We supply therapy equipment to clinics and to patients at home. Many people can't open or close a hand after a stroke, so we need a pneumatic hand rehabilitation glove to work with our table-top control box.

1. Volume: 10,000 a year. This order covers the left hand, medium size: hands 170 to 185 mm long and 80 to 95 mm wide, with fingers about 22 mm apart at the knuckles.
2. Each digit moves by itself and is powered both ways. Fingers bend at least 55 degrees at the knuckle and at the middle joint; the thumb bends 40 at its knuckle and 50 at its end joint.
3. It moves 0.2 kg at any fingertip, the wearer's own finger included. It is for weak hands, not for strong spasm.
4. The box has five separately valved lines of tube, 6 mm outside and 4 mm inside. It gives 120 kPa pressure or 80 kPa vacuum, relieved at 130 kPa, and about 5 litres of air a minute in all. The lines must part by hand near the wrist.
5. All digits close within 4 seconds, and hold for 30 seconds with the valves shut.
6. It survives a blocked finger at relief pressure and a 20 N tug on a line.
7. It lasts 400,000 strokes. A failed air part can be changed without scrapping the glove.
8. No more than 250 g on the hand.
9. A carer can put it on a limp hand in about three minutes. The wearer can hold a cup, and nothing hard touches the skin.
10. It is used indoors, gets sweaty, and is wiped with mild disinfectant.
11. Cost matters as it does for any middle-priced product.
12. We run cutting, sewing, welding and bonding of soft goods, moulding, presswork, machining and printing. We can also call on suppliers of castings, extrusions, blown and dipped goods, springs, electronics and pneumatic fittings.

The designer's answer:

**What a fingertip asks of a knuckle**

0.2 kg is 1.96 N. On the index it acts 75 mm ahead of the knuckle drive: 1.96 × 75 = 0.147 N m. At the middle joint the lever is 38 mm, or 0.075 N m. Both directions need this, and vacuum is the weaker supply, so opening is sized first. Fingers 22 mm apart limit the drive's width.

**Pushing a finger from its back**

| Option | At the brief's limits | Verdict |
|---|---|---|
| Half-round rubber bending tube, 18 wide | 0.12 MPa × 127 mm² × 3.8 mm = 0.06 N m about its base | Too weak |
| Air cylinders on the wrist with tendons | 10 mm tendon lever needs 15 N; under vacuum that is a 16 mm bore. Five bodies of about 20 mm make 100 mm on a wrist about 60 wide | Too bulky |
| One long bellows per finger | Arches away from the finger between its ends | Bend not placed at the joints |
| Short bellows joined by stiff links, held above the cloth | 0.12 MPa × 167 mm² = 20 N at 12.5 mm = 0.25 N m gross | Chosen |

Pressure lengthens the chain while the cloth under it keeps its length, so the digit curls. Vacuum stacks the folds and straightens it. Each finger has three bellows and the thumb two, fourteen in all on five channels. A finger's middle bellows lies over the knuckle and its front one over the middle joint. The rear one lies over the hand bone.

**Sizing the bellows**

A short bellows has folds from 12 to 18 mm diameter with a 0.4 mm wall, so pressure acts on about 14.6 mm, or 167 mm².

- **Opening:** 0.08 × 167 = 13.4 N. Stacking a short bellows from its free 38 mm to 18 mm takes about 5 N at an estimated 0.25 N/mm. The remaining 8.4 N acts 25 mm above the wearer's joint: 0.21 N m against 0.147.
- **A 16 mm bellows** with equally deep folds and the same rate leaves 5 N, or 0.125 N m. That fails.
- **Closing:** after the folds' own resistance I rate 0.16 N m at the end of the range, an estimate to be tested. The index chain leans 12 degrees, which leaves 0.156.
- **Stretch:** 55 degrees about the wearer's joint is at most 0.96 × 25 = 24 mm. The knuckle bellows then reaches 42 mm, 4 over its free length. The front bellows of the three longer fingers is 22 mm stacked, with twelve folds instead of nine. They run from 13 to 18 mm, which gives 179 mm².

At 18 mm wide, neighbouring bellows keep at least 5 mm between them with the fingers straight.

**Sealing a soft neck without crimping**

Each bellows neck has a 7.8 mm bore and a 0.9 mm wall. It passes through a closed steel ring with a 9.6 mm hole, and a plug with an 8.2 mm land goes inside. That leaves 0.7 mm for the wall, a squeeze of about a fifth. An 8.8 mm barb bites under the neck's bead. Nothing is crimped, so nothing can spring back, and the joint can be undone.

The plugs run on as noses inside the bellows. In a short bellows two 7 mm noses stand in 18 mm. Left empty, the 4 mm between them would let vacuum bend a joint back by 4 / 25 rad, about 9 degrees, and a weak joint could be hurt. Longer noses won't do: a link with two of 9 mm is 35 mm long, and it has to drop in between rings that leave 33.8. So a soft stop, pushed in through the bellows' front neck and on to the rear nose, fills the gap to within 0.1 mm. Where the cloth stretches, the digit may stop a little short of straight.

**Holding steel to stretchy cloth**

A blocked finger at relief pressure puts 0.13 × 179 = 23 N on a long bellows' ring, 11 mm above its foot. The weakest section is the root of the 8 mm tongue: 23 × 10.4 / (8 × 1.21² / 6) = 123 MPa, against about 205 MPa yield for 304.

Tongues slide into low moulded covers. An end bracket's tongue snaps on to a latch in the cover's roof. Under a link two short tongues share one cover. Each cover is sewn through the cloth to webbing that doesn't stretch, with eight stitches in two rows: 23 / 8 = 2.9 N each in shear. At a chain's end the cover must also hold 23 × 11 = 253 N mm of tilt, which is to be tested. At a stall's mouth the webbing runs down to both side seams.

**Getting a limp hand in**

The cuff is 58 mm across inside, 182 mm round. A hand 90 wide and 30 deep is about 200 mm round, so a closed cuff would have to be stretched by a tenth over a limp hand. The cuff therefore opens along its palm side into an open palm, and a wrist strap bridges the gap. A palm strap fastens on the ball of the thumb. The fingertips are closed, so vacuum can't draw a stall back along the finger.

**Pieces**

| Piece | Count | Material | Process and what it asks |
|---|---|---|---|
| Back, knuckle and thumb panels, stalls, straps | 18 | Knit-faced neoprene, 2 mm | Die-cut; edges butt for sewing |
| Cuff panels, gusset | 3 | Loop-faced neoprene | Die-cut |
| Loop pad, hook patches | 3 | Nylon tape | Die-cut |
| Bands and patches under the anchors | 19 | Webbing | Die-cut strips |
| Foot covers | 19 | TPU | Injection moulded; open-ended channel, no slides |
| Brackets | 28 | Stainless 304, 1.21 mm | Progressive die, tumbled |
| Links, tip caps | 14 | Acetal | Injection moulded; a bush forms land and barb without a parting line |
| Nose stops | 14 | TPU | Injection moulded; a slot across the head lets air by |
| Coupling guards | 5 | TPE | Injection moulded on a plain core |
| Inlets, hose joiners | 10 | ABS, because they are bonded | Injection moulded, core pins from both ends |
| Bellows | 14 | TPU 95A | Bought, blow moulded with moulded necks |

At 280,000 brackets a year the progressive die is justified.

**Air lines**

A 7 × 4 rubber hose is bonded into each inlet and on to a barbed joiner. A 6 × 4 polyurethane tube runs from there to a bought push-in union. Coloured sleeves tell the lines apart. The unions hang loose behind the wrist, where their hard bodies would touch a bare forearm, so each wears a soft guard 1 mm thick that reaches 2 mm past both ends. It slides toward the hand when the lines are parted. The index, middle and ring unions are spread to leave about 1 mm between their guards. A pad under each inlet is bonded to the cover, so a tug doesn't draw the soft neck off. No cable comes to the glove.

A closed finger holds about 167 mm² × 100 mm = 17 cm³, or 37 cm³ of free air at 2.2 bar absolute. Five take under 185 cm³, about 2.2 s at 5 l/min. Each metre of tube adds 5 × 12.6 cm³ × 2.2 = 139 cm³, or 1.7 s, so 4 s allows about a metre from bellows to box.

**Sew flat, then add steel**

1. Piece the back, with its cross seams under bellows and 8 mm or more from the anchors' stitches.
2. Sew on the empty covers, 2.2 mm high, while the glove lies open.
3. Close the stalls, bind the edges and sew on the straps.
4. Slide in the first brackets, button the rear bellows through their rings and push in the finished air lines.
5. Build each chain forward to its cap, pushing a stop into each bellows before the next plug closes it. Then fit the couplings in their guards.

A bellows comes off in reverse order, its stop drawn out through the neck with a hook. For a rear one, the inlet's bond must first be cut.

**Check against the brief**

1. Hand size: to be tested on hands across the range. Volume: suits the dies and moulds chosen.
2. Movement: the drawn travel is enough, with fingers 65 and 65 degrees, thumb 45 and 60, on five channels. Whether the air reaches it, and how one pressure shares a finger's bend between its joints, is to be tested.
3. Fingertip load: to be tested. The index knuckle has 0.156 N m closing against 0.147, a thin margin. The load asks 0.22 N m under the rear bellows, above its rating; there the hand bone must carry it.
4. Box and couplings: met, with 6 mm push-in unions.
5. Closing time: to be tested with up to a metre from bellows to box, the glove's own hose and tube included; missed with a longer run at 5 l/min, so your lines must be cut to fit that metre and the box must stand close by. Holding: to be tested, with a leak test on every channel.
6. Blocked finger: bracket met at 123 MPa; anchor and bellows to be tested. 20 N tug: bonds and push fits to be tested.
7. Life: to be tested; 500,000 strokes is a purchase term. Replacement: met for nine bellows. For the five rear ones, and for a hose or an inlet, the inlet's bond must be cut without harming the cover, which is to be tested.
8. Mass: estimated at 210 g; to be weighed.
9. Fitting time and holding a cup: to be tested. Nothing hard on the skin: met, with only cloth, webbing, tape and thread inside the glove, and a soft guard over each coupling behind the wrist.
10. Sweat and disinfectant: to be tested.
11. Cost: not shown; bought parts, tooling and sewing time must be costed before release.
12. Shop: met; the bellows come from a specialist, and hoses, unions, spring clips, tapes and thread are stock goods.

One trade-off and one hazard remain. The fingers' rear bellows add little bend for four bought parts. Cloth that slides and lets two feet part can still let a joint bend back, stops or no stops, and a weak joint could be hurt. This stays open: before use on patients, how far the feet part must be measured on a dummy hand, and if a joint passes straight, its stop must be made longer by as much as they part. The stops' grip in the noses must be tested over the full life as well.

design.py (build123d, millimetres) builds the pieces and their assembly, and ends with product, the parts list, where each made piece names the folder of its shop programs. Its other words: bodies: what moves as one, the first standing still; joins: how the copies of a body hold; joints: a tree, each at 0 in the pose drawn; order: each copy with the way it comes from, and how far; show: about six seconds of the product at work; stands: false if it is held, hung or bolted down; mounted: what a wall, door or bench holds; slings: cloth or cord fast to two bodies; bends: pressed aside as the other moves; yearly: how many are made in a year; spec: the ratings, loads, sizes and flows of such a product; drives: what moves each axis; tools: tool points with their payload. Part 1 of 2:

FILE: design.py
"""Pneumatic hand rehabilitation glove: left hand, size M, five air channels."""
import math
from functools import cache
from itertools import accumulate

from build123d import *


def frame(at, rise=0, swing=0, roll=0):
    """A place whose X rises and swings by these angles, rolled about that X."""
    return Pos(*at) * Rot(0, -rise, 0) * Rot(0, 0, swing) * Rot(roll, 0, 0)


def spot(place, x=0, y=0, z=0):
    return (place * Pos(x, y, z)).position


# ---------------------------------------------------------------- sizes
# The hand: X runs to the fingertips, Y to the little finger, Z out of the back of the hand.
POSE = frame((-1, 18, 84.8), 60, -13)
WRIST = frame((-86, 29, 24.5), -27, -13)  # middle of the cuff's edge
CLOTH = 2  # faced neoprene and loop fabric
BACK = 10  # a digit's back above the line of its side seams
ROOT = {"Index": 61, "Middle": 61, "Ring": 61, "Little": 61, "Thumb": 30}  # a stall's mouth, from the first bracket ring
DIGITS = {  # each starts on that line, under its first bracket ring
    name: frame(*mouth) * Pos(-ROOT[name], 0, 0)
    for name, mouth in {
        "Index": ((61, 0, 0), 0, -2, 12),
        "Middle": ((75, 23, 3), 5, 0, 0),
        "Ring": ((63, 46, -1), -1, 2, -6),
        "Little": ((48, 68, -7), -3, 5, -16),
        "Thumb": ((3, -22, -45), -44, -18, 125),
    }.items()
}
FINGERS = list(DIGITS)[:4]
THUMB = DIGITS["Thumb"]

# Stalls: rows (x, y0, y1, z0, z1, height of the seam), then the tip (x, y, z).
STALLS = {
    "Index": ([(45, -11, 11, -19, 10, 0), (71, -11, 11, -18.5, 10, 0), (89, -11, 11, -16, 10, 0.5), (101, -10.5, 10.5, -13.5, 10, 1.5), (111, -10, 10, -11, 10, 2)], (127, 0, 3)),
    "Middle": ([(45, -11, 11, -19, 10, 0), (71, -11, 11, -18.5, 10, 0), (89, -11, 11, -14.5, 10, 2), (100, -10.5, 10.5, -11, 10, 3.5), (111, -10, 10, -7, 11.5, 5)], (125, 0, 6)),
    "Little": ([(45, -10, 10, -15, 10, 0), (71, -10, 10, -15, 10, 0), (85, -10, 10, -14, 10, 0), (94, -9.5, 9.5, -13, 10, 0), (102, -9, 9, -10.5, 10, 0)], (115, 0, 0)),
    "Thumb": ([(22, -13.5, 13.5, -15.5, 10, -5), (40, -13.5, 13.5, -15, 10, -4), (53, -13, 13, -14, 10, -3.5), (63, -13, 13, -13.5, 10, -3), (72, -13, 11.5, -11.5, 10, -2)], (89, -3, -1)),
}
STALL_OF = {"Index": "Index", "Middle": "Middle", "Ring": "Index", "Little": "Little", "Thumb": "Thumb"}
FULL = (3.2, 2.3)  # how full a stall's back and palm side are; 2 is an ellipse
DOME = (0.93, 0.8, 0.6, 0.38, 0.14)  # how a stall narrows to its tip
# The ball of the thumb, in rows as above.
BALL = [(-62, -24, -12, -34, -24, -29), (-49, -39, -2, -35, -7, -20), (-35, -49, 11, -33, 3, -14), (-19, -50, 18, -30, 9.5, -9),
        (-2, -41, 19, -25, 10, -5), (12, -26, 16.5, -19, 10, -4), (26, -14, 14, -15.5, 10, -4.5), (42, -13.5, 13.5, -15, 10, -4)]
CUFF_R = 31
CUFF_ROWS = ((-10, CUFF_R), (10, CUFF_R), (30, 25.5))  # along the wrist, and the height of its back
# The heel of the hand: middle, lean, swing, half width, depth of palm and back, fullness, and the share by which the back falls toward the little finger.
HEEL = [((-48, 27, 0), -26, -6, 34, 29, 25.5, 2.1, 0.15), ((-37, 31, -6), -16, 3, 39, 25, 24, 2.5, 0.3)]
# The back of the hand: x, depth of the palm, how far the flanks stand out, fall beside each chain, groove between two chains.
KNUCKLES = [(-15, -28, 0, 0.5, 0), (2, -27, 1.5, 0.5, 0), (20, -25, 1.5, 0.5, 0.3), (40, -23, 0.7, 0.7, 1.5), (60, -22, 0, 1, 3.5), (82, -22, 0, 1, 4)]
SHOULDER = 7.5  # half the flat under a chain
SETBACK = {"Ring": 6, "Little": 10}  # the first of those sections lies so much further back, under the first feet

# Where the panels meet.
YOKE = -17  # the seam between loop fabric and neoprene
OUTER_YOKE, PALM_CORNER = -33, (16, 4)  # on the outer cuff panel it lies behind the little finger's first anchor; under the flank that panel's edge slants forward between these heights
FLANK = -9  # the lower edge of the back panel
# A digit's back is pieced at two cross seams. Each lies under a bellows, 8 or more from any anchor's stitches, and is cemented, blind-stitched and taped inside
SLIT = 4  # the rear one, from the first ring
CROSS = {name: 39 if name == "Thumb" else 49 for name in DIGITS}  # the front one
BRIDGE = {"Index": 8.5, "Middle": 8.5, "Little": 7.5}  # a finger stall's back runs on past its mouth to that seam, in a tongue of this half width
SEAM_AT, SEAM_FAN = -2, {"Index": 42, "Little": 40, "Thumb": 86}  # stitches and tape reach so many degrees to each side of a line at this height
BLIND_W, TAPE = 5, (13, 0.3)  # width of the blind stitch, and width and thickness of the stretch tape over it, which reaches under the nearest webbing
LANES = (-20, 11.5, 34.5, 57, 90)  # between the four knuckle panels
BALL_END = 4  # along the thumb, where the loop fabric ends
THUMB_EDGE = -15  # the open edge of the thumb's root panel, in its Y; its other edge runs on from the side seam
HALVES = 11  # where the two cuff panels part: they are seamed on the back of the wrist
OPENING = 0.6  # and lie open on its palm side, from the cuff's edge to the open palm; the wrist strap bridges this gap
ASIDE = Plane((0, 0, 0), x_dir=(1, 0, 0), z_dir=Plane(THUMB).x_dir.cross(Vector(1, 0, 0)))  # square to both hand and thumb, seen from the thumb
WEB = [(YOKE, -17), (-5, -15)]  # the loop fabric's edge under the palm strap, in that plane
GUSSET = -8.8  # where the gusset under that strap meets the flank
INDEX_EDGE = [(SLIT, FLANK), (13, -7.5), (21, -2), (28.5, 3), (39, 5.5), (61, 5.3)]  # the palm opening beside the index, in X and Z
LITTLE_EDGE = -10  # and beside the little finger
BINDING = (7, 3.4)  # width and thickness of the folded tape
HEM = (4.5, 3)  # the same round the cuff and beside the little finger
THUMB_HEM = (47, 112, 2)  # where the palm opening's tape ends on the thumb's palm panel, its angle from the back, and its thickness, sewn flat
LOOP_PATCH, LOOP_AT, LOOP_T = (44, 28, 13), (17, -3), 1  # the pad for the palm strap's hooks: length, width and corner, its middle under that strap, its thickness
LAP = 0.8  # a tape grips so much of the panel's edge

# Chains.
CHAIN_Z = 21  # a chain's axis above the line of a digit
# The glove folds about its own back, and gives way on the hand: a bellows that arches by 55 degrees grows by 12.
# Where the stall clings, the wearer's joint is the pivot, 25 under the chain, and the bellows grows by 23. It is sized for both.
JOINT_Z = 8.5
SHORT, LONG, LINK = 18, 22, 17  # from ring to ring, across a bellows and across a link
FOLDS = {SHORT: 9, LONG: 12}
CHAINS = {"Index": (SHORT, SHORT, LONG), "Middle": (SHORT, SHORT, LONG), "Thumb": (SHORT, SHORT),
          "Ring": (SHORT, SHORT, LONG), "Little": (SHORT, SHORT, SHORT)}
BELLOWS_D, SHOULDER_L = 18, 0.4  # a shoulder keeps the first fold off its ring
ROOT_D = {SHORT: 12, LONG: 13}  # shallower folds give the long one the same rate
FREE_SPAN, FREE_R = 38, 0.65  # either is blown with open folds: so long from ring to ring, with roots and crests of this mean radius; vacuum stacks it as drawn
WALL, FLANK_DRAFT = 0.4, 0.02  # a bellows' wall, and how far a stacked flank leans from root to crest
SEAT_D, BEAD_D, NECK = 9.6, 11, 5  # a neck: in its ring, its bead, and its length
NECK_BORE, SPIGOT_D, AIR_D = 7.8, 8.2, 4  # the spigot stretches the neck, and squeezes its wall by a fifth against the closed ring
LAND, BARB_D, BARB_AT = 1, 8.8, 2.2  # the seamless land to each side of the ring's middle, and the barb that bites under the bead
NOSE_D, NOSE_GAP = 6.2, 4  # two spigots run on inside a bellows and guide its folds; the gap between them lets a link drop in between two rings
NOSE = (SHORT - NOSE_GAP) / 2
STOP_BORE, STOP_SHANK = 3, 3  # a stop's shank is pressed into the rear nose, and its head fills that gap but for the play, so that no joint is bent back
NOTCH = (2, 1.5)  # width and depth of the slot across a stop's head, by which air passes while it butts
RIB_D, WAIST_D = 10.4, 8.6  # of a link
INLETS = {name: 22 if name == "Thumb" else 15 for name in DIGITS}  # from the first ring to the inlet's end
BULB_D, BULB_L, FLARE, SOCKET = 15.5, 5.2, 3.5, 7  # an inlet's bulb, the cone before it, and the depth of its hose socket
RIM, RIM_GROOVE = 1.4, 0.5  # the bulb's rear rim, and the groove that sets it off
HEEL_PAD, HEEL_PAD_AT = (7.5, 3.4), 12.5  # width, length and place of the pad under an inlet, which takes the hose's pull off the soft neck
CAP = 1.4  # the flange of a tip cap
SHEET, BEND_R, BRACKET_W, FOOT, FOOT_R = 1.21, 1.25, 14, 16, 1
STEM_AT, STEM_LEAN, STEM_R = 3, 30, 1  # from this height an upright narrows toward its ring, and runs into it with this radius
TONGUE, KEY_D, PLAY = 8, 3.2, 0.1  # a foot's tongue slides in under its cover: its width, its hole for the cover's latch, and the play on each side of the tongue, twice as much round the latch
LATCH = 0.7  # how far that latch hangs from the cover's roof; it is ramped toward the bellows
LINK_FOOT = 7.5  # two short feet share the cover under a link, and end beside its latch
STAND = CHAIN_Z - BACK  # ring above the foot's underside
COVER_L, COVER_W, COVER_R, COVER_T, DRAFT = 13.2, 18, 2, 1, 3  # a cover, and its roof over the foot
FLANGE_AT, CAMBER = 4.8, 14  # its two sewing flanges fall by this angle, with the digit's back
ROW_Y, ROW_L, ROW_HOLES, GROOVE = 6.3, 8, 5, (0.8, 1)  # a row of stitches runs along each flange, sunk in a groove of this floor and depth
WEBBING, BAND_W = 1, 15  # a strip of it lies across under every foot, and reaches 3 or more past every stitch
BANDS = {"Finger": ("Index", 1), "Little": ("Little", 1), "Thumb": ("Thumb", 1)}  # at a stall's mouth it runs down to the side seams: the stall and row that it is sized to
PATCH, PATCH_END = ("Index", 3), 4  # elsewhere it ends at this height
BAND_OF = {"Index": "Finger", "Middle": "Finger", "Ring": "Finger", "Little": "Little", "Thumb": "Thumb"}
CLIP_WIRE, CLIP_GRIP, CLIP_AT, CLIP_TAILS, CLIP_EYE = 0.7, 0.2, 4, (8, 11), 1.2  # on the neck at each inlet; only the thumb's has tails
CLIP_TURN = 205

# Air lines: 7 x 4 hose, then 6 x 4 tube to a 6 mm push-in coupling. No tube bends tighter than R18, and no hose than R12.
HOSE_D, TUBE_D, BORE = 7, 6, 4
JOINER_L, JOINER_D, SHANK_D, JOINER_BORE, COLLAR, BARB_L = 22, 5, 4.4, 2.2, 1.2, 3.5  # two barbs at each end
SLEEVE_L, SLEEVE_T = 15, 0.6
COUPLING_D, COUPLING_L, COUPLING_GRIP = 12.5, 35, 16  # straight push-in union PU-6
COUPLING_RING, RING_T = (2.5, 6), 0.4  # from and to where the metal ring of each end lies, and its wall
GUARD_T, GUARD_PAST = 1, 2  # wall of a coupling's soft guard, and how far it reaches past each end
BUNDLE = (40, -43)  # the finger lines leave side by side behind the wrist
LINES = {  # the marker sleeve, a point that draws the tube's bow, and the coupling's mouth; X points toward the hand
    "Index": (frame((-38, 13, 40), -51, -32), (-78, 33, 59), frame((-88, 60, 50), *BUNDLE)),
    "Middle": (frame((-53, 48, 40), -26, -19), (-70, 59, 57), frame((-88, 82, 49), *BUNDLE)),
    "Ring": (frame((-58, 77, 44), -30, -26), (-81, 86, 64), frame((-101, 100, 55), *BUNDLE)),
    "Little": (frame((-53, 67, 16), 7, -2), (-74, 70, 13), frame((-83, 79, 5), *BUNDLE)),
    "Thumb": (frame((-50, -10, 21), -91, -8), (-55, 6, 56), frame((-77, 24, 65), -15, -68)),
}
HOSE_VIA = {"Ring": [(-30, 47, 37)]}  # this hose arches over the back of the hand
MARKS = {"Index": "#e8e8e4", "Middle": "#3f7a5c", "Ring": "#3a3a3c", "Little": "#e0b020", "Thumb": "#e2503c"}

# Straps and stitches.
STRAP_W = 31
WRIST_STRAP = (2.5, 26, 146)  # from the cuff's edge, start above the thumb side, wrap
STRAP_SLACK, STRAP_LIFT = 0.4, 0.6  # it lies on the cuff at its root and rises over its hook patch
# The palm strap bends about straight lines, so it doesn't sink into the thumb's web, and its end lies flat on the ball
PALM_STRAP_AT = frame((-44, -5.5, 6.5), -22, -31, 75)
PALM_STRAP = [(44, -31, 11, -19), (17, -111, 13, 15), (35, -76, 24, -44), (20, -48, 11, 6), (13, 0, 0, 0)]  # flat run, then a bend: angle, radius, slant
WRIST_STRAP_R, PALM_STRAP_R = 6, 15  # the corners of the rounded ends
HOOK, PALM_HOOK, HOOK_T, HOOK_R = (21, 17), (25, 17), 1, 1  # the stitched boxes: across and along the wrist strap, along and across the palm strap
HOOK_AT = {"Wrist": 5.5, "Palm": 18}  # from the strap's end
STITCH, STITCH_W, THREAD = 1.2, 2.4, 0.6  # from one needle hole to the next, width of the zigzag, thread
KNUCKLE_SEAM, TOPSTITCH = 32, 7  # the length of a run of stitches along a knuckle panel, and the cuff's stitch line from its edge

PEAK_PRESSURE = 0.13  # MPa: the box's relief valve, just over its working pressure of 0.12; its vacuum is 0.08
PISTON_D = (ROOT_D[SHORT] + BELLOWS_D) / 2 - WALL  # the pressure works out to the middle of a fold's flank
CLOSING, CLOSING_PEAK = 0.16, 0.25  # N m that a bellows leaves of its thrust about the glove's back: at the end of its range, and at 30 degrees on the relief valve
PAYLOAD, TUG = 0.2, 20  # kg at a fingertip, and N on a tube
RANGES = {name: (45, 60) if name == "Thumb" else (30, 65, 65) for name in DIGITS}

# The first ring of every bellows, and the last ring of each chain.
STARTS = {name: [0, *accumulate(span + LINK for span in spans[:-1])] for name, spans in CHAINS.items()}
ENDS = {name: STARTS[name][-1] + spans[-1] for name, spans in CHAINS.items()}
PIVOTS = {name: [x + span / 2 for x, span in zip(STARTS[name], spans)] for name, spans in CHAINS.items()}
FOOT_MIDDLE = (FOOT + BEND_R) / 2  # from an end bracket's ring to the middle of its flat
ANCHORS = {name: [-FOOT_MIDDLE, *(x - LINK / 2 for x in STARTS[name][1:]), ENDS[name] + FOOT_MIDDLE] for name in DIGITS}
EVEN = [k / 24 for k in range(25)]
FAR, PAST = 200, 75  # well outside the glove, and just past its outline


# ---------------------------------------------------------------- the hand's forms
def oval(place, y0, y1, z0, z1, mid, full, marks):
    """Points round a section across X, from the palm side over -Y; marks are fractions of a turn."""
    points = []
    for mark in marks[:-1]:
        across, up = -math.sin(2 * math.pi * mark), -math.cos(2 * math.pi * mark)
        n = full[up < 0]
        r = (abs(across) ** n + abs(up) ** n) ** (-1 / n)
        points.append(spot(place, 0, (y0 + y1 + (y1 - y0) * r * across) / 2, mid + r * up * (z1 - mid if up > 0 else mid - z0)))
    return points


def heel_section(at, lean, swing, half, palm, back, full, fall, marks):
    points = oval(Pos(), -half, half, -palm, back, 0, (full, full), marks)
    return [spot(frame(at, lean, swing), 0, p.Y, p.Z - fall * max(p.Y, 0) * max(p.Z, 0) / half) for p in points]


def knuckle_section(x, palm, flare, fall, groove):
    """Points round the hand at x: a crown under each chain, a groove between two, the flanks and the palm."""
    def on(name, y, z):
        start, way = spot(DIGITS[name], 0, y, z), Plane(DIGITS[name]).x_dir
        return start + way * ((x - SETBACK.get(name, 0) * (x == KNUCKLES[0][0]) - start.X) / way.X)

    back = []
    for name in FINGERS:
        crown = [on(name, -SHOULDER, BACK - fall), on(name, 0, BACK), on(name, SHOULDER, BACK - fall)]
        back += [(back[-1] + crown[0]) / 2 - Vector(0, 0, groove), *crown] if back else crown
    inner = [on("Index", -10.5 - flare, -8), on("Index", -11 - flare, 2)]
    outer = [on("Little", 10 + flare, 2), on("Little", 9.5 + flare, -7)]
    a, b = inner[0].Y, outer[1].Y
    sole = [Vector(x, a + (b - a) * f, palm + lift) for f, lift in ((0.5, 0), (0.24, 0.5), (0.06, 4), (0.94, 2), (0.78, 0))]
    return sole[:3] + inner + back + outer + sole[3:]


def eased(rings, count):
    """Sections at even steps, on curves that pass through the given ones and never overshoot them."""
    rows = [[v for p in ring for v in p] for ring in rings]
    steps = [math.dist(a, b) for a, b in zip(rows, rows[1:])]
    rates = [[(v - u) / h for u, v in zip(a, b)] for a, b, h in zip(rows, rows[1:], steps)]
    slopes = [rates[0], *([2 * p * q / (p + q) if p * q > 0 else 0 for p, q in zip(a, b)] for a, b in zip(rates, rates[1:])), rates[-1]]
    out = []
    for i in range(count):
        s, k = i * sum(steps) / (count - 1), 0
        while k < len(steps) - 1 and s > steps[k]:
            s, k = s - steps[k], k + 1
        t, h = s / steps[k], steps[k]
        r = [(1 + 2 * t) * (1 - t) ** 2 * a + t * (1 - t) ** 2 * h * p + t * t * (3 - 2 * t) * b + t * t * (t - 1) * h * q for a, b, p, q in zip(rows[k], rows[k + 1], slopes[k], slopes[k + 1])]
        ring = [Vector(r[j : j + 3]) for j in range(0, len(r), 3)]
        out.append(ring)
    return out


@cache
def sections(form):
    """The sections of the hand, of the ball of the thumb or of a stall, and the marks at which their points lie."""
    if form == "Hand":
        widest = knuckle_section(*KNUCKLES[1])
        run = [0, *accumulate((b - a).length for a, b in zip(widest, widest[1:] + widest[:1]))]
        marks = [s / run[-1] for s in run]
        cuff = [oval(WRIST * Pos(x, 0, 0), -CUFF_R, CUFF_R, -CUFF_R, back, 0, (2, 2), marks) for x, back in CUFF_ROWS]
        heel = [heel_section(*row, marks) for row in HEEL]
        return eased(cuff + heel + [knuckle_section(*row) for row in KNUCKLES], 26), marks
    if form == "Ball":
        return eased([oval(THUMB * Pos(x, 0, 0), *row, FULL, EVEN) for x, *row in BALL], 20), EVEN
    rows, (tip, y, z) = STALLS[form]
    x, *last = rows[-1]
    dome = [(x + (tip - x) * math.sqrt(1 - f * f), *(c + (v - c) * f for v, c in zip(last, (y, y, z, z, z)))) for f in DOME]
    return eased([oval(Pos(x, 0, 0), *row, FULL, EVEN) for x, *row in rows + dome], 26), EVEN


@cache
def skin(form, depth=0):
    """That form as a solid, depth under the glove's outside."""
    rings, marks = sections(form)
    lines = [Edge.make_spline(ring, periodic=True, parameters=marks) for ring in rings]
    if depth:
        if form == "Hand":
            marks = sorted(marks + [(a + b) / 2 for a, b in zip(marks, marks[1:])])
        rings = [[Vector(line.geom_adaptor().Value(mark)) for mark in marks[:-1]] for line in lines]
        inner = [[p - outward(form, p) * depth for p in ring] for ring in rings]
        for k in (0, -1):  # the ends stay flat
            a, b, c = rings[k][:: len(rings[k]) // 3][:3]
            way, middle = (b - a).cross(c - a).normalized(), sum(inner[k], Vector()) / len(inner[k])
            inner[k] = [p - way * (p - middle).dot(way) for p in inner[k]]
        lines = [Edge.make_spline(ring, periodic=True, parameters=marks) for ring in inner]
    return Solid.make_loft([Wire([line]) for line in lines])


@cache
def outside(form):
    return skin(form).faces().sort_by(SortBy.AREA)[-1]


def outward(form, point):
    return outside(form).normal_at(point)


def surface(start, way, forms=("Hand",)):
    """Where a line from start last leaves these forms, and the normal there."""
    way = Vector(way).normalized()
    hits = [(p, form) for form in forms for p, _ in outside(form).find_intersection_points(Axis(start, way))]
    point, form = max(hits, key=lambda hit: way.dot(hit[0]))
    return point, outward(form, point)


# ---------------------------------------------------------------- patterns of the panels
def prism(plane, outline, low=-FAR, high=FAR):
    """All that lies within the outline on that plane, from low to high."""
    wire = outline if isinstance(outline, Wire) else Wire.make_polygon([(*p, 0) for p in outline])
    return Solid.extrude(plane.offset(low) * Face(wire), plane.z_dir * (high - low))


def trace(place, v):
    """The point at height v in ASIDE on the plane across that place's X."""
    at, way = ASIDE.to_local_coords(place.position), Plane(place).x_dir
    return at.X - (v - at.Y) * way.dot(ASIDE.y_dir) / way.X, v


def cross_plane(name):
    """The plane of a stall's cross seam, square to its side seams."""
    return Plane((CROSS[name], 0, BACK - CLOTH / 2), z_dir=seam_plane(name).x_dir)


def cross_x(name, y):
    """X of a finger's front cross seam where it passes Y."""
    at, way = spot(DIGITS[name], CROSS[name], 0, BACK - CLOTH / 2), Plane(DIGITS[name]).x_dir
    return at.X - (y - at.Y) * way.Y / way.X


def parting(x):
    """Where the two cuff panels part on the back of the hand, at X."""
    point = surface(spot(ASIDE.location, x, 0, -HALVES), ASIDE.y_dir)[0] - ASIDE.y_dir * CLOTH / 2
    return x, point.Y


def index_edge():
    return Edge.make_spline([Vector(*p) for p in INDEX_EDGE], tangents=[(1, 0, 0)] * 2)


def slit(name):
    return round(spot(DIGITS[name], SLIT, 0, BACK).X)


def wrist_line(along):
    """A point inside the wrist, in the plane where the cuff panels part: 0 at the cuff's edge, 1 at the yoke."""
    a, b = (ASIDE.to_local_coords(Vector(p)) for p in (WRIST.position, (YOKE, 0, KNUCKLES[0][1] / 2)))
    return a.X + (b.X - a.X) * along, a.Y + (b.Y - a.Y) * along


def opening():
    """The gap at which the cuff opens."""
    a, b = wrist_line(-0.5), wrist_line(1.5)
    return prism(ASIDE, [a, b, (b[0], -FAR), (a[0], -FAR)], -HALVES - OPENING, -HALVES)


@cache
def pattern(panel):
    """The forms that a panel lies on, the plane from which it is drawn over them, its outline there, and how low and high it reaches."""
    if panel in ("Thumb-side cuff", "Outer cuff"):
        edge, ball = WRIST * Pos(HEM[0] / 2, 0, 0), THUMB * Pos(BALL_END, 0, 0)
        front = [(YOKE, PAST), *WEB] if panel == "Thumb-side cuff" else [(OUTER_YOKE, PAST), *zip((OUTER_YOKE, YOKE), PALM_CORNER)]
        u = front[-1][0]
        corner = (u - trace(ball, 0)[0]) / (trace(ball, 1)[0] - trace(ball, 0)[0])
        outline = [trace(edge, PAST), *front, (u, corner), trace(ball, -PAST), trace(edge, -PAST)]
        if panel == "Thumb-side cuff":
            return ("Hand", "Ball"), ASIDE, outline, -HALVES, FAR
        return ("Hand", "Ball"), Plane((0, 0, 0), x_dir=ASIDE.x_dir, z_dir=-ASIDE.z_dir), [(u, -v) for u, v in outline], HALVES, FAR
    if panel == "Back":
        edges = [LANES[0] - 20, *LANES[1:]]
        front = [(slit(name), y) for k, name in enumerate(FINGERS) for y in edges[k : k + 2]]
        rear = [(OUTER_YOKE, LANES[-1]), *map(parting, range(OUTER_YOKE, YOKE + 1, 4))]
        return ("Hand",), Plane.XY, [(YOKE, edges[0]), *front, *rear], FLANK, FAR
    if panel == "Gusset":
        return ("Ball",), Plane.XY, [(YOKE, GUSSET), (YOKE, LANES[0] - 20), (0, LANES[0] - 20), (0, GUSSET)], FLANK, FAR
    if panel == "Loop":
        with BuildSketch() as pad:
            with Locations(LOOP_AT):
                RectangleRounded(*LOOP_PATCH)
        return ("Hand", "Ball"), Plane(PALM_STRAP_AT), pad.sketch.face().outer_wire(), -STRAP_W, FAR
    if panel == "Thumb root":
        plane = seam_plane("Thumb")
        a, b = (plane.to_local_coords(Vector(p)).X for p in ((BALL_END, 0, BACK / 2), cross_plane("Thumb").origin))
        return ("Ball",), Plane(THUMB * plane.location), [(a, THUMB_EDGE), (b, THUMB_EDGE), (b, 30), (a, 30)], 0, FAR
    name = panel.split()[0]
    y0, y1 = LANES[FINGERS.index(name) :][:2]
    if name == "Index":
        rest = Wire.make_polygon([(*p, 0) for p in (INDEX_EDGE[-1], (ROOT[name], 2 * BACK), (SLIT, 2 * BACK), INDEX_EDGE[0])], close=False)
        outline = Face(Wire([index_edge(), *rest.edges()])).split(Plane.YZ.offset(cross_x(name, 0)), keep=Keep.BOTTOM)
        return ("Hand",), Plane.XZ, outline.outer_wire(), -y1, FAR
    return ("Hand",), Plane.XY, [(slit(name), y0), (cross_x(name, y0), y0), (cross_x(name, y1), y1), (slit(name), y1)], LITTLE_EDGE, FAR


def layer(panel):
    """How deep under the glove's outside a panel's face and back lie."""
    return (-LOOP_T, 0) if panel == "Loop" else (0, CLOTH)


def make_panel(panel):
    forms, plane, outline, low, high = pattern(panel)
    face, back = layer(panel)
    with BuildPart() as part:
        for form in forms:
            add(skin(form, face))
        add(prism(plane, outline, low, high), mode=Mode.INTERSECT)
        for form in forms:
            add(skin(form, back), mode=Mode.SUBTRACT)
        if panel == "Outer cuff":
            add(opening(), mode=Mode.SUBTRACT)
    return part.part


def seam_plane(name):
    """The plane in which a stall's two panels meet, from its mouth to its tip; the mouth stands square to it."""
    rows, (tip, _, z) = STALLS[name]
    start = Vector(ROOT[name], 0, rows[0][-1])
    along = Vector(tip, 0, z) - start
    return Plane(start, x_dir=along, z_dir=along.cross(Vector(0, 1, 0)))


def windows(name):
    """What is cut from both flanks of a finger stall's back, behind its mouth."""
    return [prism(seam_plane(name), [(0, side * BRIDGE[name]), (0, side * PAST), (-PAST, side * PAST), (-PAST, side * BRIDGE[name])]) for side in (-1, 1)]


def make_stall(name, side=Keep.TOP):
    """A stall's back panel, from the cross seam on, or its palm panel, from the mouth on. The over-edge seam joins them edge to edge."""
    plane, waste = seam_plane(name), windows(name) if side == Keep.TOP and name != "Thumb" else None
    with BuildPart() as part:
        add(skin(name))
        split(bisect_by=cross_plane(name) if side == Keep.TOP else Plane(plane.origin, z_dir=plane.x_dir), keep=Keep.TOP)
        add(skin(name, CLOTH), mode=Mode.SUBTRACT)
        split(bisect_by=plane, keep=side)
        if waste:
            add(waste, mode=Mode.SUBTRACT)
    return part.part


# ---------------------------------------------------------------- bindings and seams
def tape(path, size):
    """Folded tape that stands on edge along points (place, normal) of the glove's flank."""
    line = Edge.make_spline([p - n * CLOTH / 2 for p, n in path])
    with BuildPart() as part:
        for along in EVEN[::2]:
            with BuildSketch(Plane(line @ along, x_dir=(line % along).cross(Vector(0, 1, 0)), z_dir=line % along)):
                Ellipse(size[0] / 2, size[1] / 2)
        loft()
    return part.part


def make_index_binding():
    edge = index_edge()
    below = [edge @ (k / 9) + (edge % (k / 9)).cross(Vector(0, 0, 1)) * (BINDING[0] / 2 - LAP) for k in range(10)]
    return tape([surface((p.X, 0, p.Y), (0, -1, 0)) for p in [below[0] - Vector(BINDING[0], 0), *below]], BINDING)


def make_outer_binding():
    x0, x1 = OUTER_YOKE + 0.5, spot(DIGITS["Little"], ROOT["Little"], STALLS["Little"][0][1][2]).X - 0.5
    return tape([surface((x0 + (x1 - x0) * k / 8, 50, LITTLE_EDGE + LAP - HEM[0] / 2), (0, 1, 0)) for k in range(9)], HEM)


def make_thumb_binding():
    """It lies beside the side seam in the thumb's web, from the stall's mouth on."""
    end, angle, thick = THUMB_HEM
    with BuildPart() as part:
        for x in (ROOT["Thumb"], (ROOT["Thumb"] + end) / 2, end):
            at, normal = surface(*fan((x, 0, SEAM_AT), angle, angle)[0], ("Thumb",))
            with BuildSketch(Plane(at + normal * thick / 4, x_dir=normal.cross(Vector(1, 0, 0)), z_dir=(1, 0, 0))):
                Ellipse(HEM[0] / 2, thick / 2)
        loft()
    return part.part


def make_cuff_binding():
    """It ends at both edges of the cuff's opening."""
    gap = WRIST.inverse() * opening()
    with BuildPart() as part:
        with BuildSketch():
            with Locations((0.6, CUFF_R - CLOTH / 2)):
                Ellipse(HEM[0] / 2, HEM[1] / 2)
        revolve(axis=Axis.X)
        add(gap, mode=Mode.SUBTRACT)
    return part.part


def zigzag(path, width=STITCH_W):
    """A thread that crosses the seam from each point (place, normal) to the next."""
    loops = []
    for k, (p, n) in enumerate(path):
        across = n.cross(path[min(k + 1, len(path) - 1)][0] - path[max(k - 1, 0)][0]).normalized()
        at = p + across * (width / 2 * (-1) ** k) - n * 0.2
        loops.append(Wire.make_polygon([at - across * THREAD, at + across * THREAD, at + n * (THREAD + 0.2)]))
    with BuildPart() as part:
        add(Solid.make_loft(loops, ruled=True))
    return part.part


def holes(line, step=STITCH):
    count = round(line.length / step)
    return [line @ (k / count) for k in range(count + 1)]


def seam_line(name):
    """The over-edge seam of a stall, from behind its mouth round the tip and back."""
    rings, plane = sections(name)[0], seam_plane(name)
    points = [ring[6] for ring in rings[:-1]] + [sum(rings[-1], Vector()) / len(rings[-1])] + [ring[18] for ring in rings[-2::-1]]
    return Edge.make_spline([p.project_to_plane(plane) for p in points])


def seam(name):
    line = seam_line(name)
    count = round(line.length / STITCH)
    return [(line @ (k / count), (line % (k / count)).cross(seam_plane(name).z_dir).normalized()) for k in range(count + 1)]


def make_tip_seam(name):
    return zigzag([(p, n) for p, n in seam(name) if p.X > PIVOTS[name][-1]])


def make_side_seam(name):
    """It starts inside, on the band, and comes over the edge of the mouth."""
    path = [(p, n) for p, n in seam(name) if p.Y < 0 and ROOT[name] + THREAD < p.X < PIVOTS[name][-1] + STITCH / 2]
    edge = Vector(ROOT[name], path[0][0].Y, path[0][0].Z)
    inside = [(edge + Vector(0, k * STITCH, 0), Vector(-1, 0, 0)) for k in (2, 1)]
    return zigzag([*inside, (edge, Vector(-1, -1, 0).normalized()), *path])


def make_anchor_stitch():
    """A row of lockstitches, square through a cover's flange, the cloth and the webbing; z = 0 is the flange's underside."""
    top, bottom, step = SHEET + COVER_T - GROOVE[1], -CLOTH - WEBBING, ROW_L / (ROW_HOLES - 1)
    with BuildPart() as part:
        with BuildSketch(Plane.XZ):
            with Locations((0, (top + bottom) / 2)):
                Rectangle(ROW_L + THREAD, top - bottom + THREAD)
                with GridLocations(step, 0, ROW_HOLES - 1, 1):
                    Rectangle(step - THREAD, top - bottom - THREAD, mode=Mode.SUBTRACT)
        extrude(amount=THREAD / 2, both=True)
    return part.part


def over(rays, forms=("Hand",)):
    """Needle holes (place, normal) on a line through the places where these rays (start, way) leave the forms."""
    points, normals = zip(*(surface(*ray, forms) for ray in rays))
    line, leans = Edge.make_spline(list(points)), lambda p: sum((n / ((p - q).length + 0.1) ** 2 for q, n in zip(points, normals)), Vector())
    return [(p, leans(p).normalized()) for p in holes(line)]


def stitches(rays, forms=("Hand",), width=STITCH_W):
    return zigzag(over(rays, forms), width)


def fan(centre, first, last, place=Pos(), count=10):
    """Rays from a centre, across that place's X, from one angle to another; 0 is up, and 90 along Y."""
    angles = (math.radians(first + (last - first) * k / count) for k in range(count + 1))
    return [(spot(place, *centre), spot(place, 0, math.sin(a), math.cos(a)) - spot(place)) for a in angles]


@cache
def rear_seam(name):
    """The cross seam under a digit's rear bellows, from one edge of its panel to the other."""
    if name == "Thumb":
        return over(fan((BALL_END, 0, -5), -44, 88, THUMB), ("Ball",))
    x, lane, low = slit(name), FINGERS.index(name), FLANK + 2
    y = spot(DIGITS[name], SLIT).Y
    edges = [side * 90 if edge in LANES[:: len(LANES) - 1] else math.degrees(math.atan2(edge - y, surface((x, edge, 0), (0, 0, 1))[0].Z - low))
             for side, edge in zip((-1, 1), LANES[lane:])]
    return over(fan((x, y, low), *edges))


@cache
def front_seam(name):
    return over(fan((CROSS[name], 0, SEAM_AT), -SEAM_FAN[name], SEAM_FAN[name]), (name,))


def make_blind_stitch(path):
    """It is sewn from inside, and does not come through the cloth."""
    return zigzag([(p - n * (CLOTH - THREAD + 0.1), -n) for p, n in path], BLIND_W)


def make_seam_tape(path):
    """It is ironed on over the blind stitch."""
    line, last = Edge.make_spline([p - n * (CLOTH + TAPE[1] / 2) for p, n in path[::2]]), len(path) - 1
    with BuildPart() as part:
        for f in EVEN:
            with BuildSketch(Plane(line @ f, x_dir=(line % f).cross(path[round(f * last)][1]), z_dir=line % f)):
                Rectangle(*TAPE)
        loft(ruled=True)
    return part.part


def make_yoke_seam():
    """From the thumb-side flank to the cuff seam."""
    return stitches(fan((YOKE, 0, 0), -75, -15, count=4) + [((YOKE, y, 0), (0, 0, 1)) for y in range(2, round(parting(YOKE)[1]), 4)])


def make_outer_yoke_seam():
    """From the cuff seam to the outer binding."""
    back = [((OUTER_YOKE, y, 0), (0, 0, 1)) for y in range(round(parting(OUTER_YOKE)[1]) + 2, round(LANES[3]), 4)]
    return stitches(back + fan((OUTER_YOKE, LANES[3] + 2, FLANK + 2), 0, 90, count=6))


def make_cuff_seam():
    return stitches([(spot(ASIDE.location, *wrist_line(k / 20), -HALVES), ASIDE.y_dir) for k in range(5, 21)])


def make_cuff_topstitch():
    """From one edge of the opening round to the other."""
    ring = Edge.make_circle(CUFF_R, Plane.YZ.offset(TOPSTITCH))
    line = Wire(ring.cut(WRIST.inverse() * opening()).edges())
    return zigzag([(p, Vector(0, p.Y, p.Z).normalized()) for p in holes(line, 2 * STITCH)[1:-1]], 0.4)


def make_loop_stitch():
    _, plane, outline, _, _ = pattern("Loop")
    line = outline.offset_2d(STITCH_W / 4)
    return stitches([(plane.from_local_coords(p), plane.z_dir) for p in holes(line, 3)[:0:-1]], ("Hand", "Ball"))


def make_binding_tack():
    """It closes the index binding's end, from the side seam up the stall's mouth."""
    return stitches(fan((ROOT["Index"] + STITCH_W / 2, 0, 0), -82, -46, count=4), ("Index",))


def make_window_stitch():
    """Over-edge stitches round the window at the middle finger's root, from the side seam to the cross seam."""
    mouth, edge = ROOT["Middle"] + STITCH_W / 4, STITCH_W / 4 - BRIDGE["Middle"]
    back = [((x, edge, 0), (0, 0, 1)) for x in range(ROOT["Middle"] - 2, CROSS["Middle"], -3)]
    return stitches(fan((mouth, 0, SEAM_AT), -70, -45, count=2) + back, ("Middle",), STITCH_W / 2)


def make_knuckle_seam():
    half = Vector(KNUCKLE_SEAM / 2, 0, 0)
    return zigzag([(p, Vector(0, 0, 1)) for p in holes(Edge.make_line(-half, half))])


def along_back(x, y):
    """The place of a knuckle seam that starts at X and Y on the back of the hand."""
    (a, _), (b, normal), (c, _) = (surface((x + KNUCKLE_SEAM * f, y, 0), (0, 0, 1)) for f in (0, 0.5, 1))
    return Plane((a + 2 * b + c) / 4, x_dir=c - a, z_dir=(c - a).cross(normal).cross(c - a)).location


# ---------------------------------------------------------------- flat pieces that bend
def allowance(angle, radius, thick):
    return math.radians(abs(angle)) * (radius + thick / 2)


def turned(thick, angle, radius, slant, part=1):
    """From the start of a bend to that part of the way through it, on the strip's centre line."""
    z = thick + radius if angle > 0 else -radius
    shift = -allowance(angle, radius, thick) * part * math.tan(math.radians(slant))
    return Rot(0, 0, slant) * Pos(0, shift, z) * Rot(0, -angle * part, 0) * Pos(0, 0, -z) * Rot(0, 0, -slant)


def flats(thick, steps):
    """Where each flat run of a strip begins."""
    return list(accumulate((Pos(run, 0, 0) * turned(thick, *bend) for run, *bend in steps[:-1]), lambda a, b: a * b, initial=Pos()))


def strip(width, thick, steps):
    """A strip along X with its underside on z = 0. Steps are a flat run and the bend after it: angle, inner radius, slant of its line."""
    def across(place, slant):
        x = width / 2 * math.tan(math.radians(slant))
        return Wire.make_polygon([spot(place, *p) for p in ((x, -width / 2, 0), (-x, width / 2, 0), (-x, width / 2, thick), (x, -width / 2, thick))])

    solids, before = [], 0
    for place, (run, angle, radius, slant) in zip(flats(thick, steps), steps):
        end = place * Pos(run, 0, 0)
        if run:
            solids.append(Solid.make_loft([across(place, before), across(end, slant)], ruled=True))
        if angle and slant:
            solids.append(Solid.make_loft([across(end * turned(thick, angle, radius, slant, k / 8), slant) for k in range(9)]))
        elif angle:
            axis = Axis(spot(end, z=thick + radius if angle > 0 else -radius), Plane(end).y_dir * -math.copysign(1, angle))
            solids.append(Solid.revolve(Face(across(end, 0)), abs(angle), axis))
        before = slant
    return solids[0].fuse(*solids[1:]) if solids[1:] else solids[0]


def corners(width, radius):
    """What rounding takes off the end of a strip at x = 0."""
    with BuildPart() as part:
        with BuildSketch():
            with Locations((-2, 0)):
                Rectangle(radius + 2, width + 4, align=(Align.MIN, Align.CENTER))
            RectangleRounded(4 * radius, width, radius, align=(Align.MIN, Align.CENTER), mode=Mode.SUBTRACT)
        extrude(amount=6, both=True)
    return part.part


def make_palm_strap():
    waste = corners(STRAP_W, PALM_STRAP_R)
    with BuildPart() as part:
        add(strip(STRAP_W, CLOTH, PALM_STRAP))
        add(waste, mode=Mode.SUBTRACT)
    return part.part


STRAP_R = CUFF_R + STRAP_SLACK
WRIST_STEPS = [(2, -WRIST_STRAP[2], STRAP_R, 0), (2, 0, 0, 0)]
WRIST_STRAP_L = sum(run + allowance(angle, radius, CLOTH) for run, angle, radius, _ in WRIST_STEPS)
WRIST_BOXES = HOOK_AT["Wrist"] + HOOK[1] / 2, WRIST_STRAP_L - HOOK_AT["Wrist"] - HOOK[1] / 2  # over the hook patch, and at the root
WRIST_HOOK_STEPS = [(1, -math.degrees((HOOK[1] - 2) / STRAP_R), STRAP_R - HOOK_T, 0), (1, 0, 0, 0)]


def round_strap(along):
    """The place on the wrist strap's underside, so far from its end."""
    return Pos(WRIST_STEPS[0][0], 0, -STRAP_R) * Rot(0, math.degrees((along - WRIST_STEPS[0][0]) / (STRAP_R + CLOTH / 2)), 0) * Pos(0, 0, STRAP_R)


def make_wrist_strap():
    end = Pos(-WRIST_STRAP_R / 2, 0, 0) * corners(STRAP_W + 0.02, WRIST_STRAP_R)
    waste = [round_strap(WRIST_STRAP_R / 2) * end, round_strap(WRIST_STRAP_L - WRIST_STRAP_R / 2) * Rot(0, 0, 180) * end]
    with BuildPart() as part:
        add(strip(STRAP_W, CLOTH, WRIST_STEPS))
        add(waste, mode=Mode.SUBTRACT)
    return part.part


def make_wrist_hook():
    with BuildPart() as part:
        add(strip(HOOK[0], HOOK_T, WRIST_HOOK_STEPS))
    return part.part


def make_palm_hook():
    with BuildPart() as part:
        with BuildSketch():
            RectangleRounded(*PALM_HOOK, HOOK_R)
        extrude(amount=HOOK_T)
    return part.part


def box_line(length, width):
    with BuildSketch() as box:
        RectangleRounded(length, width, 1.5)
    return holes(box.sketch.face().outer_wire(), 1.4)[:-1]


def make_palm_box_stitch():
    return zigzag([(p, Vector(0, 0, 1)) for p in box_line(*PALM_HOOK)], 0.4)


def make_wrist_box_stitch():
    places = [round_strap(0).inverse() * round_strap(p.X) * Pos(0, p.Y, CLOTH) for p in box_line(*HOOK[::-1])]
    return zigzag([(place.position, Plane(place).z_dir) for place in places], 0.4)


# ---------------------------------------------------------------- anchors
def flange_z(y):
    """The height of a cover's underside."""
    return -max(abs(y) - FLANGE_AT, 0) * math.tan(math.radians(CAMBER))


ROW_AT = Pos(0, ROW_Y, flange_z(ROW_Y)) * Rot(-CAMBER, 0, 0)  # it is sewn flat, and leans as the panel curls round the digit


def saddle(lift, reach):
    """All that lies under a cover's underside, raised by lift."""
    with BuildPart() as part:
        with BuildSketch(Plane.YZ):
            Polygon((-reach, -reach), (reach, -reach), *((y, flange_z(y) + lift) for y in (reach, FLANGE_AT, -FLANGE_AT, -reach)), align=None)
        extrude(amount=reach, both=True)
    return part.part


def foot_channel():
    """The room under a cover, which runs out at both its ends and leaves the latch; its ramp faces +X."""
    r = KEY_D / 2 - 2 * PLAY
    with BuildPart() as latch:
        with BuildSketch(Plane.XY.offset(SHEET)):
            Circle(r)
        extrude(amount=-LATCH, taper=DRAFT)
        split(bisect_by=Plane((r, 0, SHEET - PLAY), z_dir=(PLAY - LATCH, 0, 1.5 * r)), keep=Keep.TOP)
    with BuildPart() as part:
        with BuildSketch():
            Rectangle(COVER_L + 2, TONGUE + 2 * (PLAY + SHEET * math.tan(math.radians(DRAFT))))
        extrude(amount=SHEET, taper=DRAFT)
        add(latch.part, mode=Mode.SUBTRACT)
    return part.part


def cover_blank():
    height, (floor, depth) = SHEET + COVER_T, GROOVE
    top, underside = saddle(height, COVER_W), saddle(0, COVER_W)
    with BuildPart() as groove:
        with BuildSketch(Plane.YZ):
            Polygon((-floor / 2, height - depth), (floor / 2, height - depth), (floor / 2 + 0.8, height + depth), (-floor / 2 - 0.8, height + depth), align=None)
        extrude(amount=COVER_L, both=True)
    with BuildPart() as part:
        with BuildSketch(Plane.XY.offset(flange_z(COVER_W / 2))):
            RectangleRounded(COVER_L, COVER_W, COVER_R)
        extrude(amount=2 * height, taper=DRAFT)
        add(top, mode=Mode.INTERSECT)
        add([underside, *(Rot(0, 0, side) * ROW_AT * groove.part for side in (0, 180))], mode=Mode.SUBTRACT)
    return part.part


def make_foot_cover():
    blank, channel = cover_blank(), foot_channel()
    with BuildPart() as part:
        add(blank)
        add(channel, mode=Mode.SUBTRACT)
    return part.part


def band_section(size, depth):
    name, row = size
    _, y0, y1, z0, z1, mid = STALLS[name][0][row]
    return Face(Wire([Edge.make_spline(oval(Pos(), y0 + depth, y1 - depth, z0 + depth, z1 - depth, mid, FULL, EVEN), periodic=True, parameters=EVEN)]))


def webbing(size, end):
    """A strip that lies astride a digit, under the cloth of its back, down to the height end."""
    with BuildPart() as part:
        extrude(band_section(size, CLOTH), BAND_W / 2, (1, 0, 0), both=True)
        extrude(band_section(size, CLOTH + WEBBING), BAND_W / 2, (1, 0, 0), both=True, mode=Mode.SUBTRACT)
        split(bisect_by=Plane.XY.offset(end), keep=Keep.TOP)
    return part.part


def band_end(kind):
    return seam_plane(BANDS[kind][0]).origin.Z


def make_band(kind):
    return webbing(BANDS[kind], band_end(kind))


def make_patch():
    return webbing(PATCH, PATCH_END)


# ---------------------------------------------------------------- brackets
WAIST_R = 0.6  # the corners of a foot's waist
KEY_AT = FOOT_MIDDLE + SHEET / 2  # an end bracket's hole for the latch


def upright():
    """The outline of a closed ring on its stem, seen along the chain."""
    half = BRACKET_W / 2
    stem = [(half, 0), (half, STEM_AT), (half - (STAND - STEM_AT) * math.tan(math.radians(STEM_LEAN)), STAND)]
    with BuildSketch() as face:
        Polygon(*stem, *((-y, z) for y, z in stem[::-1]), align=None)
        with Locations((0, STAND)):
            Circle(half)
        fillet(vertices().filter_by_position(Axis.Y, STEM_AT + 1, STAND - 1), STEM_R)
    return face.sketch


def bracket(length, key=None):
    """A foot from x = 0 to length, waisted to a tongue for its cover, with an upright at x = 0."""
    outline = upright()
    with BuildPart() as part:
        with BuildSketch(Plane.XZ):
            Rectangle(length, SHEET, align=Align.MIN)
            Rectangle(SHEET, STAND + BRACKET_W, align=Align.MIN)
            for inset, radius in ((SHEET, BEND_R), (0, BEND_R + SHEET)):
                fillet(vertices().sort_by_distance((inset, inset))[0], radius)
        extrude(amount=BRACKET_W, both=True)
        with BuildSketch(Plane.YZ):
            add(outline)
            with Locations((0, STAND)):
                Circle(SEAT_D / 2, mode=Mode.SUBTRACT)
        extrude(amount=length, mode=Mode.INTERSECT)
        with BuildSketch():
            with Locations(*[(SHEET + BEND_R, side * (TONGUE + BRACKET_W) / 2) for side in (-1, 1)]):
                RectangleRounded(length, BRACKET_W, WAIST_R, align=(Align.MIN, Align.CENTER))
            if key:
                with Locations((key, 0)):
                    Circle(KEY_D / 2)
        extrude(amount=SHEET, mode=Mode.SUBTRACT)
        fillet(part.edges().filter_by(Axis.Z).group_by(Axis.X)[-1], FOOT_R)
    return part.part


def make_link_bracket():
    return bracket(LINK_FOOT)


def make_end_bracket():
    return bracket(FOOT, KEY_AT)


# ---------------------------------------------------------------- round pieces, as half outlines (r, z); z = 0 is a ring's middle
def spun(points):
    """A third number rounds that corner."""
    with BuildPart() as part:
        with BuildSketch(Plane.XZ):
            Polygon(*(p[:2] for p in points), align=None)
            for r, z, radius in (p for p in points if p[2:]):
                fillet(vertices().sort_by_distance((r, z))[0], radius)
        revolve(axis=Axis.Z)
    return part.part


def closed(outline):
    """The solid inside a half outline."""
    first, last = ([(0, p[1])] if p[0] else [] for p in (outline[0], outline[-1]))
    return spun(first + outline + last)


def flipped(points, length):
    return [(r, length - z, *radius) for r, z, *radius in points[::-1]]


def fold_pitch(span):
    return (span - SHEET - 2 * SHOULDER_L) / FOLDS[span]

def bellows_face(span, inside):
    """The half section within a bellows' outer or inner face: round roots and crests, straight flanks tangent to both, and a neck at each end."""
    half, count, pitch, root_d = SHEET / 2, FOLDS[span], fold_pitch(span), ROOT_D[span]
    root_r = (pitch / 2 - WALL - FLANK_DRAFT) / 2
    crest_r = root_r + WALL
    root, crest = root_d / 2 + root_r, BELLOWS_D / 2 - crest_r  # the centres of their arcs
    at_root, at_crest = root_r + WALL * inside, crest_r - WALL * inside
    lean = math.atan2(pitch / 2, crest - root) + math.acos((at_root + at_crest) / math.hypot(pitch / 2, crest - root))
    first, start, arcs = half + SHOULDER_L, math.radians(150 if inside else 180), []
    for k in range(2 * count + 1):
        centre, radius, a, b = (crest, -at_crest, lean, 2 * math.pi - lean) if k % 2 else (root, at_root, 2 * math.pi - lean, lean)
        a, b = start if k == 0 else a, 2 * math.pi - start if k == 2 * count else b
        arcs.append([(centre + radius * math.cos(t), first + k * pitch / 2 + radius * math.sin(t)) for t in (a, (a + b) / 2, b)])
    seat, bead, bore = SEAT_D / 2, BEAD_D / 2, NECK_BORE / 2
    if inside:
        barb = bore + (BARB_D - SPIGOT_D) / 2
        neck = [(0, -NECK), (bore, -NECK), (bore, -BARB_AT - 0.2), (barb, -BARB_AT), (bore, -LAND), (bore, half + 0.2), (bore + 0.6, half + 0.6)]
    else:
        neck = [(0, -NECK), (seat, -NECK), (seat, -3.2), (bead, -BARB_AT), (bead, -1.3), (seat, -half), (seat, half), (root_d / 2 - 0.25, half + 0.05)]
    with BuildSketch() as face:
        with BuildLine():
            Polyline(arcs[-1][-1], *flipped(neck, span), *neck, arcs[0][0])
            for arc in arcs:
                ThreePointArc(*arc)
            for arc, following in zip(arcs, arcs[1:]):
                Line(arc[-1], following[0])
        make_face()
    return face.sketch


def make_bellows(span):
    """With its folds stacked by the vacuum, and its necks dented by the barbs, but not yet squeezed."""
    outer, inner = (bellows_face(span, inside) for inside in (False, True))
    with BuildPart() as part:
        with BuildSketch(Plane.XZ):
            add(outer)
            add(inner, mode=Mode.SUBTRACT)
        revolve(axis=Axis.Z)
    return part.part


def spigot(nose=NOSE):
    """From the shoulder on which a neck stops, over the barb and the land in the ring, to the end of the nose."""
    r = SPIGOT_D / 2
    return [(r, NECK), (r, BARB_AT + 0.2), (BARB_D / 2, BARB_AT), (r, LAND), (r, -LAND), (NOSE_D / 2 + 0.4, -3.8), (NOSE_D / 2, -nose)]


def make_nose_stop():
    """Here z = 0 is the end of the nose that holds it."""
    head, bore, mouth = NOSE_GAP - PLAY, STOP_BORE / 2, AIR_D / 2 + 0.2
    body = spun([(mouth - 0.05, -STOP_SHANK), (mouth, 0), (NOSE_D / 2, 0), (NOSE_D / 2, head), (bore, head), (bore, -STOP_SHANK)])
    slot = Pos(0, 0, head) * Box(2 * NOSE_D, NOTCH[0], 2 * NOTCH[1])
    with BuildPart() as part:
        add(body)
        add(slot, mode=Mode.SUBTRACT)
    return part.part


def link_outline():
    rib = [(SEAT_D / 2, NECK), (RIB_D / 2, NECK + 0.3), (RIB_D / 2, NECK + 0.9), (WAIST_D / 2, NECK + 1.6, 1), (WAIST_D / 2, LINK / 2 - 0.7), (WAIST_D / 2 + 0.5, LINK / 2 - 0.3)]
    half = spigot()[::-1] + rib
    bore = [(AIR_D / 2 + 0.2, half[0][1]), (AIR_D / 2, LINK / 2)]
    return half + flipped(half, LINK), bore + flipped(bore[:1], LINK)


def make_link():
    out, inner = link_outline()
    return spun(out + inner[::-1])


def cap_outline(span):
    """Its nose, the link's and a stop take up that bellows' length; it faces the stop's slot, and needs none."""
    out = spigot(span - NOSE_GAP - NOSE)[::-1] + [(RIB_D / 2 - 0.3, NECK), (RIB_D / 2, NECK + 0.3), (RIB_D / 2, NECK + CAP, 0.5), (0, NECK + CAP)]
    return out, [(AIR_D / 2 + 0.2, out[0][1]), (AIR_D / 2, NECK - 0.4), (0, NECK - 0.4)]


def make_cap(span):
    out, inner = cap_outline(span)
    return spun(out + inner[::-1])


def inlet_outline(length):
    bulb = length - BULB_L
    rim = [(BULB_D / 2, length - RIM - 2 * RIM_GROOVE), (BULB_D / 2 - RIM_GROOVE, length - RIM - RIM_GROOVE, RIM_GROOVE), (BULB_D / 2, length - RIM), (BULB_D / 2, length, 1)]
    out = spigot()[::-1] + [(SEAT_D / 2, NECK), (SEAT_D / 2, bulb - FLARE, 1.5), (BULB_D / 2, bulb, 3), *rim, (HOSE_D / 2 + 1, length)]
    return out, [(AIR_D / 2 + 0.2, out[0][1]), (AIR_D / 2, length - SOCKET), (HOSE_D / 2, length - SOCKET), (HOSE_D / 2 + 0.1, length - 0.5), (HOSE_D / 2 + 0.5, length)]


def heel_pad():
    with BuildPart() as part:
        with BuildSketch(Plane.YZ):
            with Locations((0, HEEL_PAD_AT)):
                RectangleRounded(*HEEL_PAD, 0.8)
        extrude(amount=STAND - SHEET - COVER_T, taper=1)
    return part.part


def make_inlet(length):
    out, inner = inlet_outline(length)
    body, pad, bore = closed(out), heel_pad(), closed(inner)
    with BuildPart() as part:
        add([body, pad])
        add(bore, mode=Mode.SUBTRACT)
    return part.part


def joiner_outline():
    end = -JOINER_L / 2
    barbs = [point for k in (1, 2) for point in ((JOINER_D / 2, end + k * BARB_L), (SHANK_D / 2, end + k * BARB_L + 0.1))]
    half = [(BORE / 2 - 0.05, end), *barbs, (SHANK_D / 2, -COLLAR / 2), (TUBE_D / 2, -COLLAR / 2)]
    return half + flipped(half, 0), [(JOINER_BORE / 2 + 0.1, end), (JOINER_BORE / 2, 0), (JOINER_BORE / 2 + 0.1, -end)]


def make_joiner():
    out, inner = joiner_outline()
    return spun(out + inner[::-1])


# ---------------------------------------------------------------- bought pieces of the air lines
def make_sleeve():
    inner = [(TUBE_D / 2, -SLEEVE_L / 2), (TUBE_D / 2, -2.5), (HOSE_D / 2, 0), (HOSE_D / 2, SLEEVE_L / 2)]
    return spun(inner + [(r + SLEEVE_T + 0.5 * (z == 0), z) for r, z in inner[::-1]])


def make_clip(tails=()):
    """A spring wire ring of a turn and a bit. A hose clip has two tails as well, which end in eyes, so that no point stands out."""
    r, pitch, turns = (SEAT_D + CLIP_WIRE) / 2 - CLIP_GRIP, CLIP_WIRE + 0.1, 1.4
    with BuildPart() as part:
        with BuildLine() as wire:
            coil = Helix(pitch, pitch * turns, r, center=(0, 0, -pitch * turns / 2))
            for end, way, length in zip((0, 1), (-1, 1), tails):
                tail = Line(coil @ end, coil @ end + (coil % end) * way * length)
                add(Plane(tail @ 1, x_dir=tail % 1, z_dir=(tail % 1).cross(Vector(0, 0, 1))) * Edge.make_circle(CLIP_EYE, Plane((0, CLIP_EYE, 0)), -90, 150))
        path = wire.wire()
        with BuildSketch(Plane(path @ 0, z_dir=path % 0)):
            Circle(CLIP_WIRE / 2)
        sweep(path=path)
    return part.part


def pipe(d, start, lead, via, tail, end):
    """A soft tube from start to end, which run along their X: straight over lead and tail, and in one even bow between."""
    with BuildPart() as part:
        with BuildLine() as path:
            first, last = Line(start.position, spot(start, lead)), Line(spot(end, -tail), end.position)
            handle = (last @ 0 - first @ 1).length / (2.7 + len(via))
            Bezier(first @ 1, first @ 1 + (first % 1) * handle, *via, last @ 0 - (last % 0) * handle, last @ 0)
        with BuildSketch(Plane(start.position, z_dir=first % 0)):
            Circle(d / 2)
            Circle(BORE / 2, mode=Mode.SUBTRACT)
        sweep(path=path.wire())
    return part.part


def make_hose(name):
    return pipe(HOSE_D, LINES[name][0] * Pos(COLLAR / 2, 0, 0), JOINER_L / 2 - 1, HOSE_VIA.get(name, []), SOCKET, DIGITS[name] * Pos(SOCKET - INLETS[name], 0, CHAIN_Z))


def make_tube(name):
    sleeve, via, coupling = LINES[name]
    return pipe(TUBE_D, coupling * Pos(-COUPLING_GRIP, 0, 0), COUPLING_GRIP + 1, (via,), JOINER_L / 2, sleeve * Pos(-COLLAR / 2, 0, 0))


def make_coupling():
    """Each end has a release collar, a seat for its ring and a stop for the tube; collets and O-rings are the unit's own."""
    r, (a, b) = COUPLING_D / 2, COUPLING_RING
    out = [(r - 0.9, 0), (r - 0.3, -0.5), (r - 0.3, -1.4), (r - 2, -1.4), (r - 2, -a), (r - RING_T, -a), (r - RING_T, -b), (r, -b), (r, -11), (r - 1.5, -13)]
    inner = [(TUBE_D / 2, 0), (TUBE_D / 2, -COUPLING_GRIP), (BORE / 2, -COUPLING_GRIP)]
    return spun(out + flipped(out, -COUPLING_L) + (inner + flipped(inner, -COUPLING_L))[::-1])


def make_coupling_ring():
    r, (a, b) = COUPLING_D / 2, COUPLING_RING
    return spun([(r - RING_T, -a), (r - 0.2, -a), (r, -a - 0.2), (r, -b), (r - RING_T, -b)])


def make_coupling_guard():
    """It slides toward the hand to bare the rear release collar."""
    r, rear = COUPLING_D / 2, -COUPLING_L - GUARD_PAST
    return spun([(r, GUARD_PAST), (r, rear), (r + GUARD_T, rear, 0.4), (r + GUARD_T, GUARD_PAST, 0.4)])


# ---------------------------------------------------------------- places
ALONG, AGAINST = Rot(0, 90, 0), Rot(0, -90, 0)  # a round piece's axis along a chain, or against it
WRIST_STRAP_AT = WRIST * Pos(WRIST_STRAP[0] + STRAP_W / 2, 0, 0) * Rot(90 - WRIST_STRAP[1], 0, 0) * Pos(0, 0, STRAP_R + STRAP_LIFT) * Rot(0, 0, -90)


def chain(name, x):
    return POSE * DIGITS[name] * Pos(x, 0, CHAIN_Z)


def foot(name, x):
    return POSE * DIGITS[name] * Pos(x, 0, BACK)


BANDED = {name: len(CHAINS[name]) - 1 for name in DIGITS}  # the anchor at a stall's mouth, where a band lies astride the digit
SPANS = [(name, k, span) for name in DIGITS for k, span in enumerate(CHAINS[name])]
PATCHED = [(name, k) for name in DIGITS for k in range(len(ANCHORS[name])) if k != BANDED[name]]
# A knuckle seam joins two neighbouring panels up to the fingers' web, and starts here. Neoprene does not fray, and stays raw between the fingers.
WEBS = {(a, b): (min(slit(a), slit(b)) + STITCH, y) for a, b, y in zip(FINGERS, FINGERS[1:], LANES[1:])}
NECKS = [(name, k, end) for name, k, _ in SPANS for end in (0, 1)]  # each has a bracket, whose foot points away from the bellows
OUTERMOST = [(name, k, end) for name, k, end in NECKS if k + end in (0, len(CHAINS[name]))]


def bracket_at(name, k, end):
    return foot(name, STARTS[name][k] + end * CHAINS[name][k]) * Rot(0, 0, 180 * (1 - end)) * Pos(-SHEET / 2, 0, 0)


if __name__ == "__main__":
    short_bellows, long_bellows, link, cap, inlet, joiner = make_bellows(SHORT), make_bellows(LONG), make_link(), {span: make_cap(span) for span in FOLDS}, make_inlet(INLETS["Index"]), make_joiner()
    link_bracket, end_bracket, cover, patch = make_link_bracket(), make_end_bracket(), make_foot_cover(), make_patch()
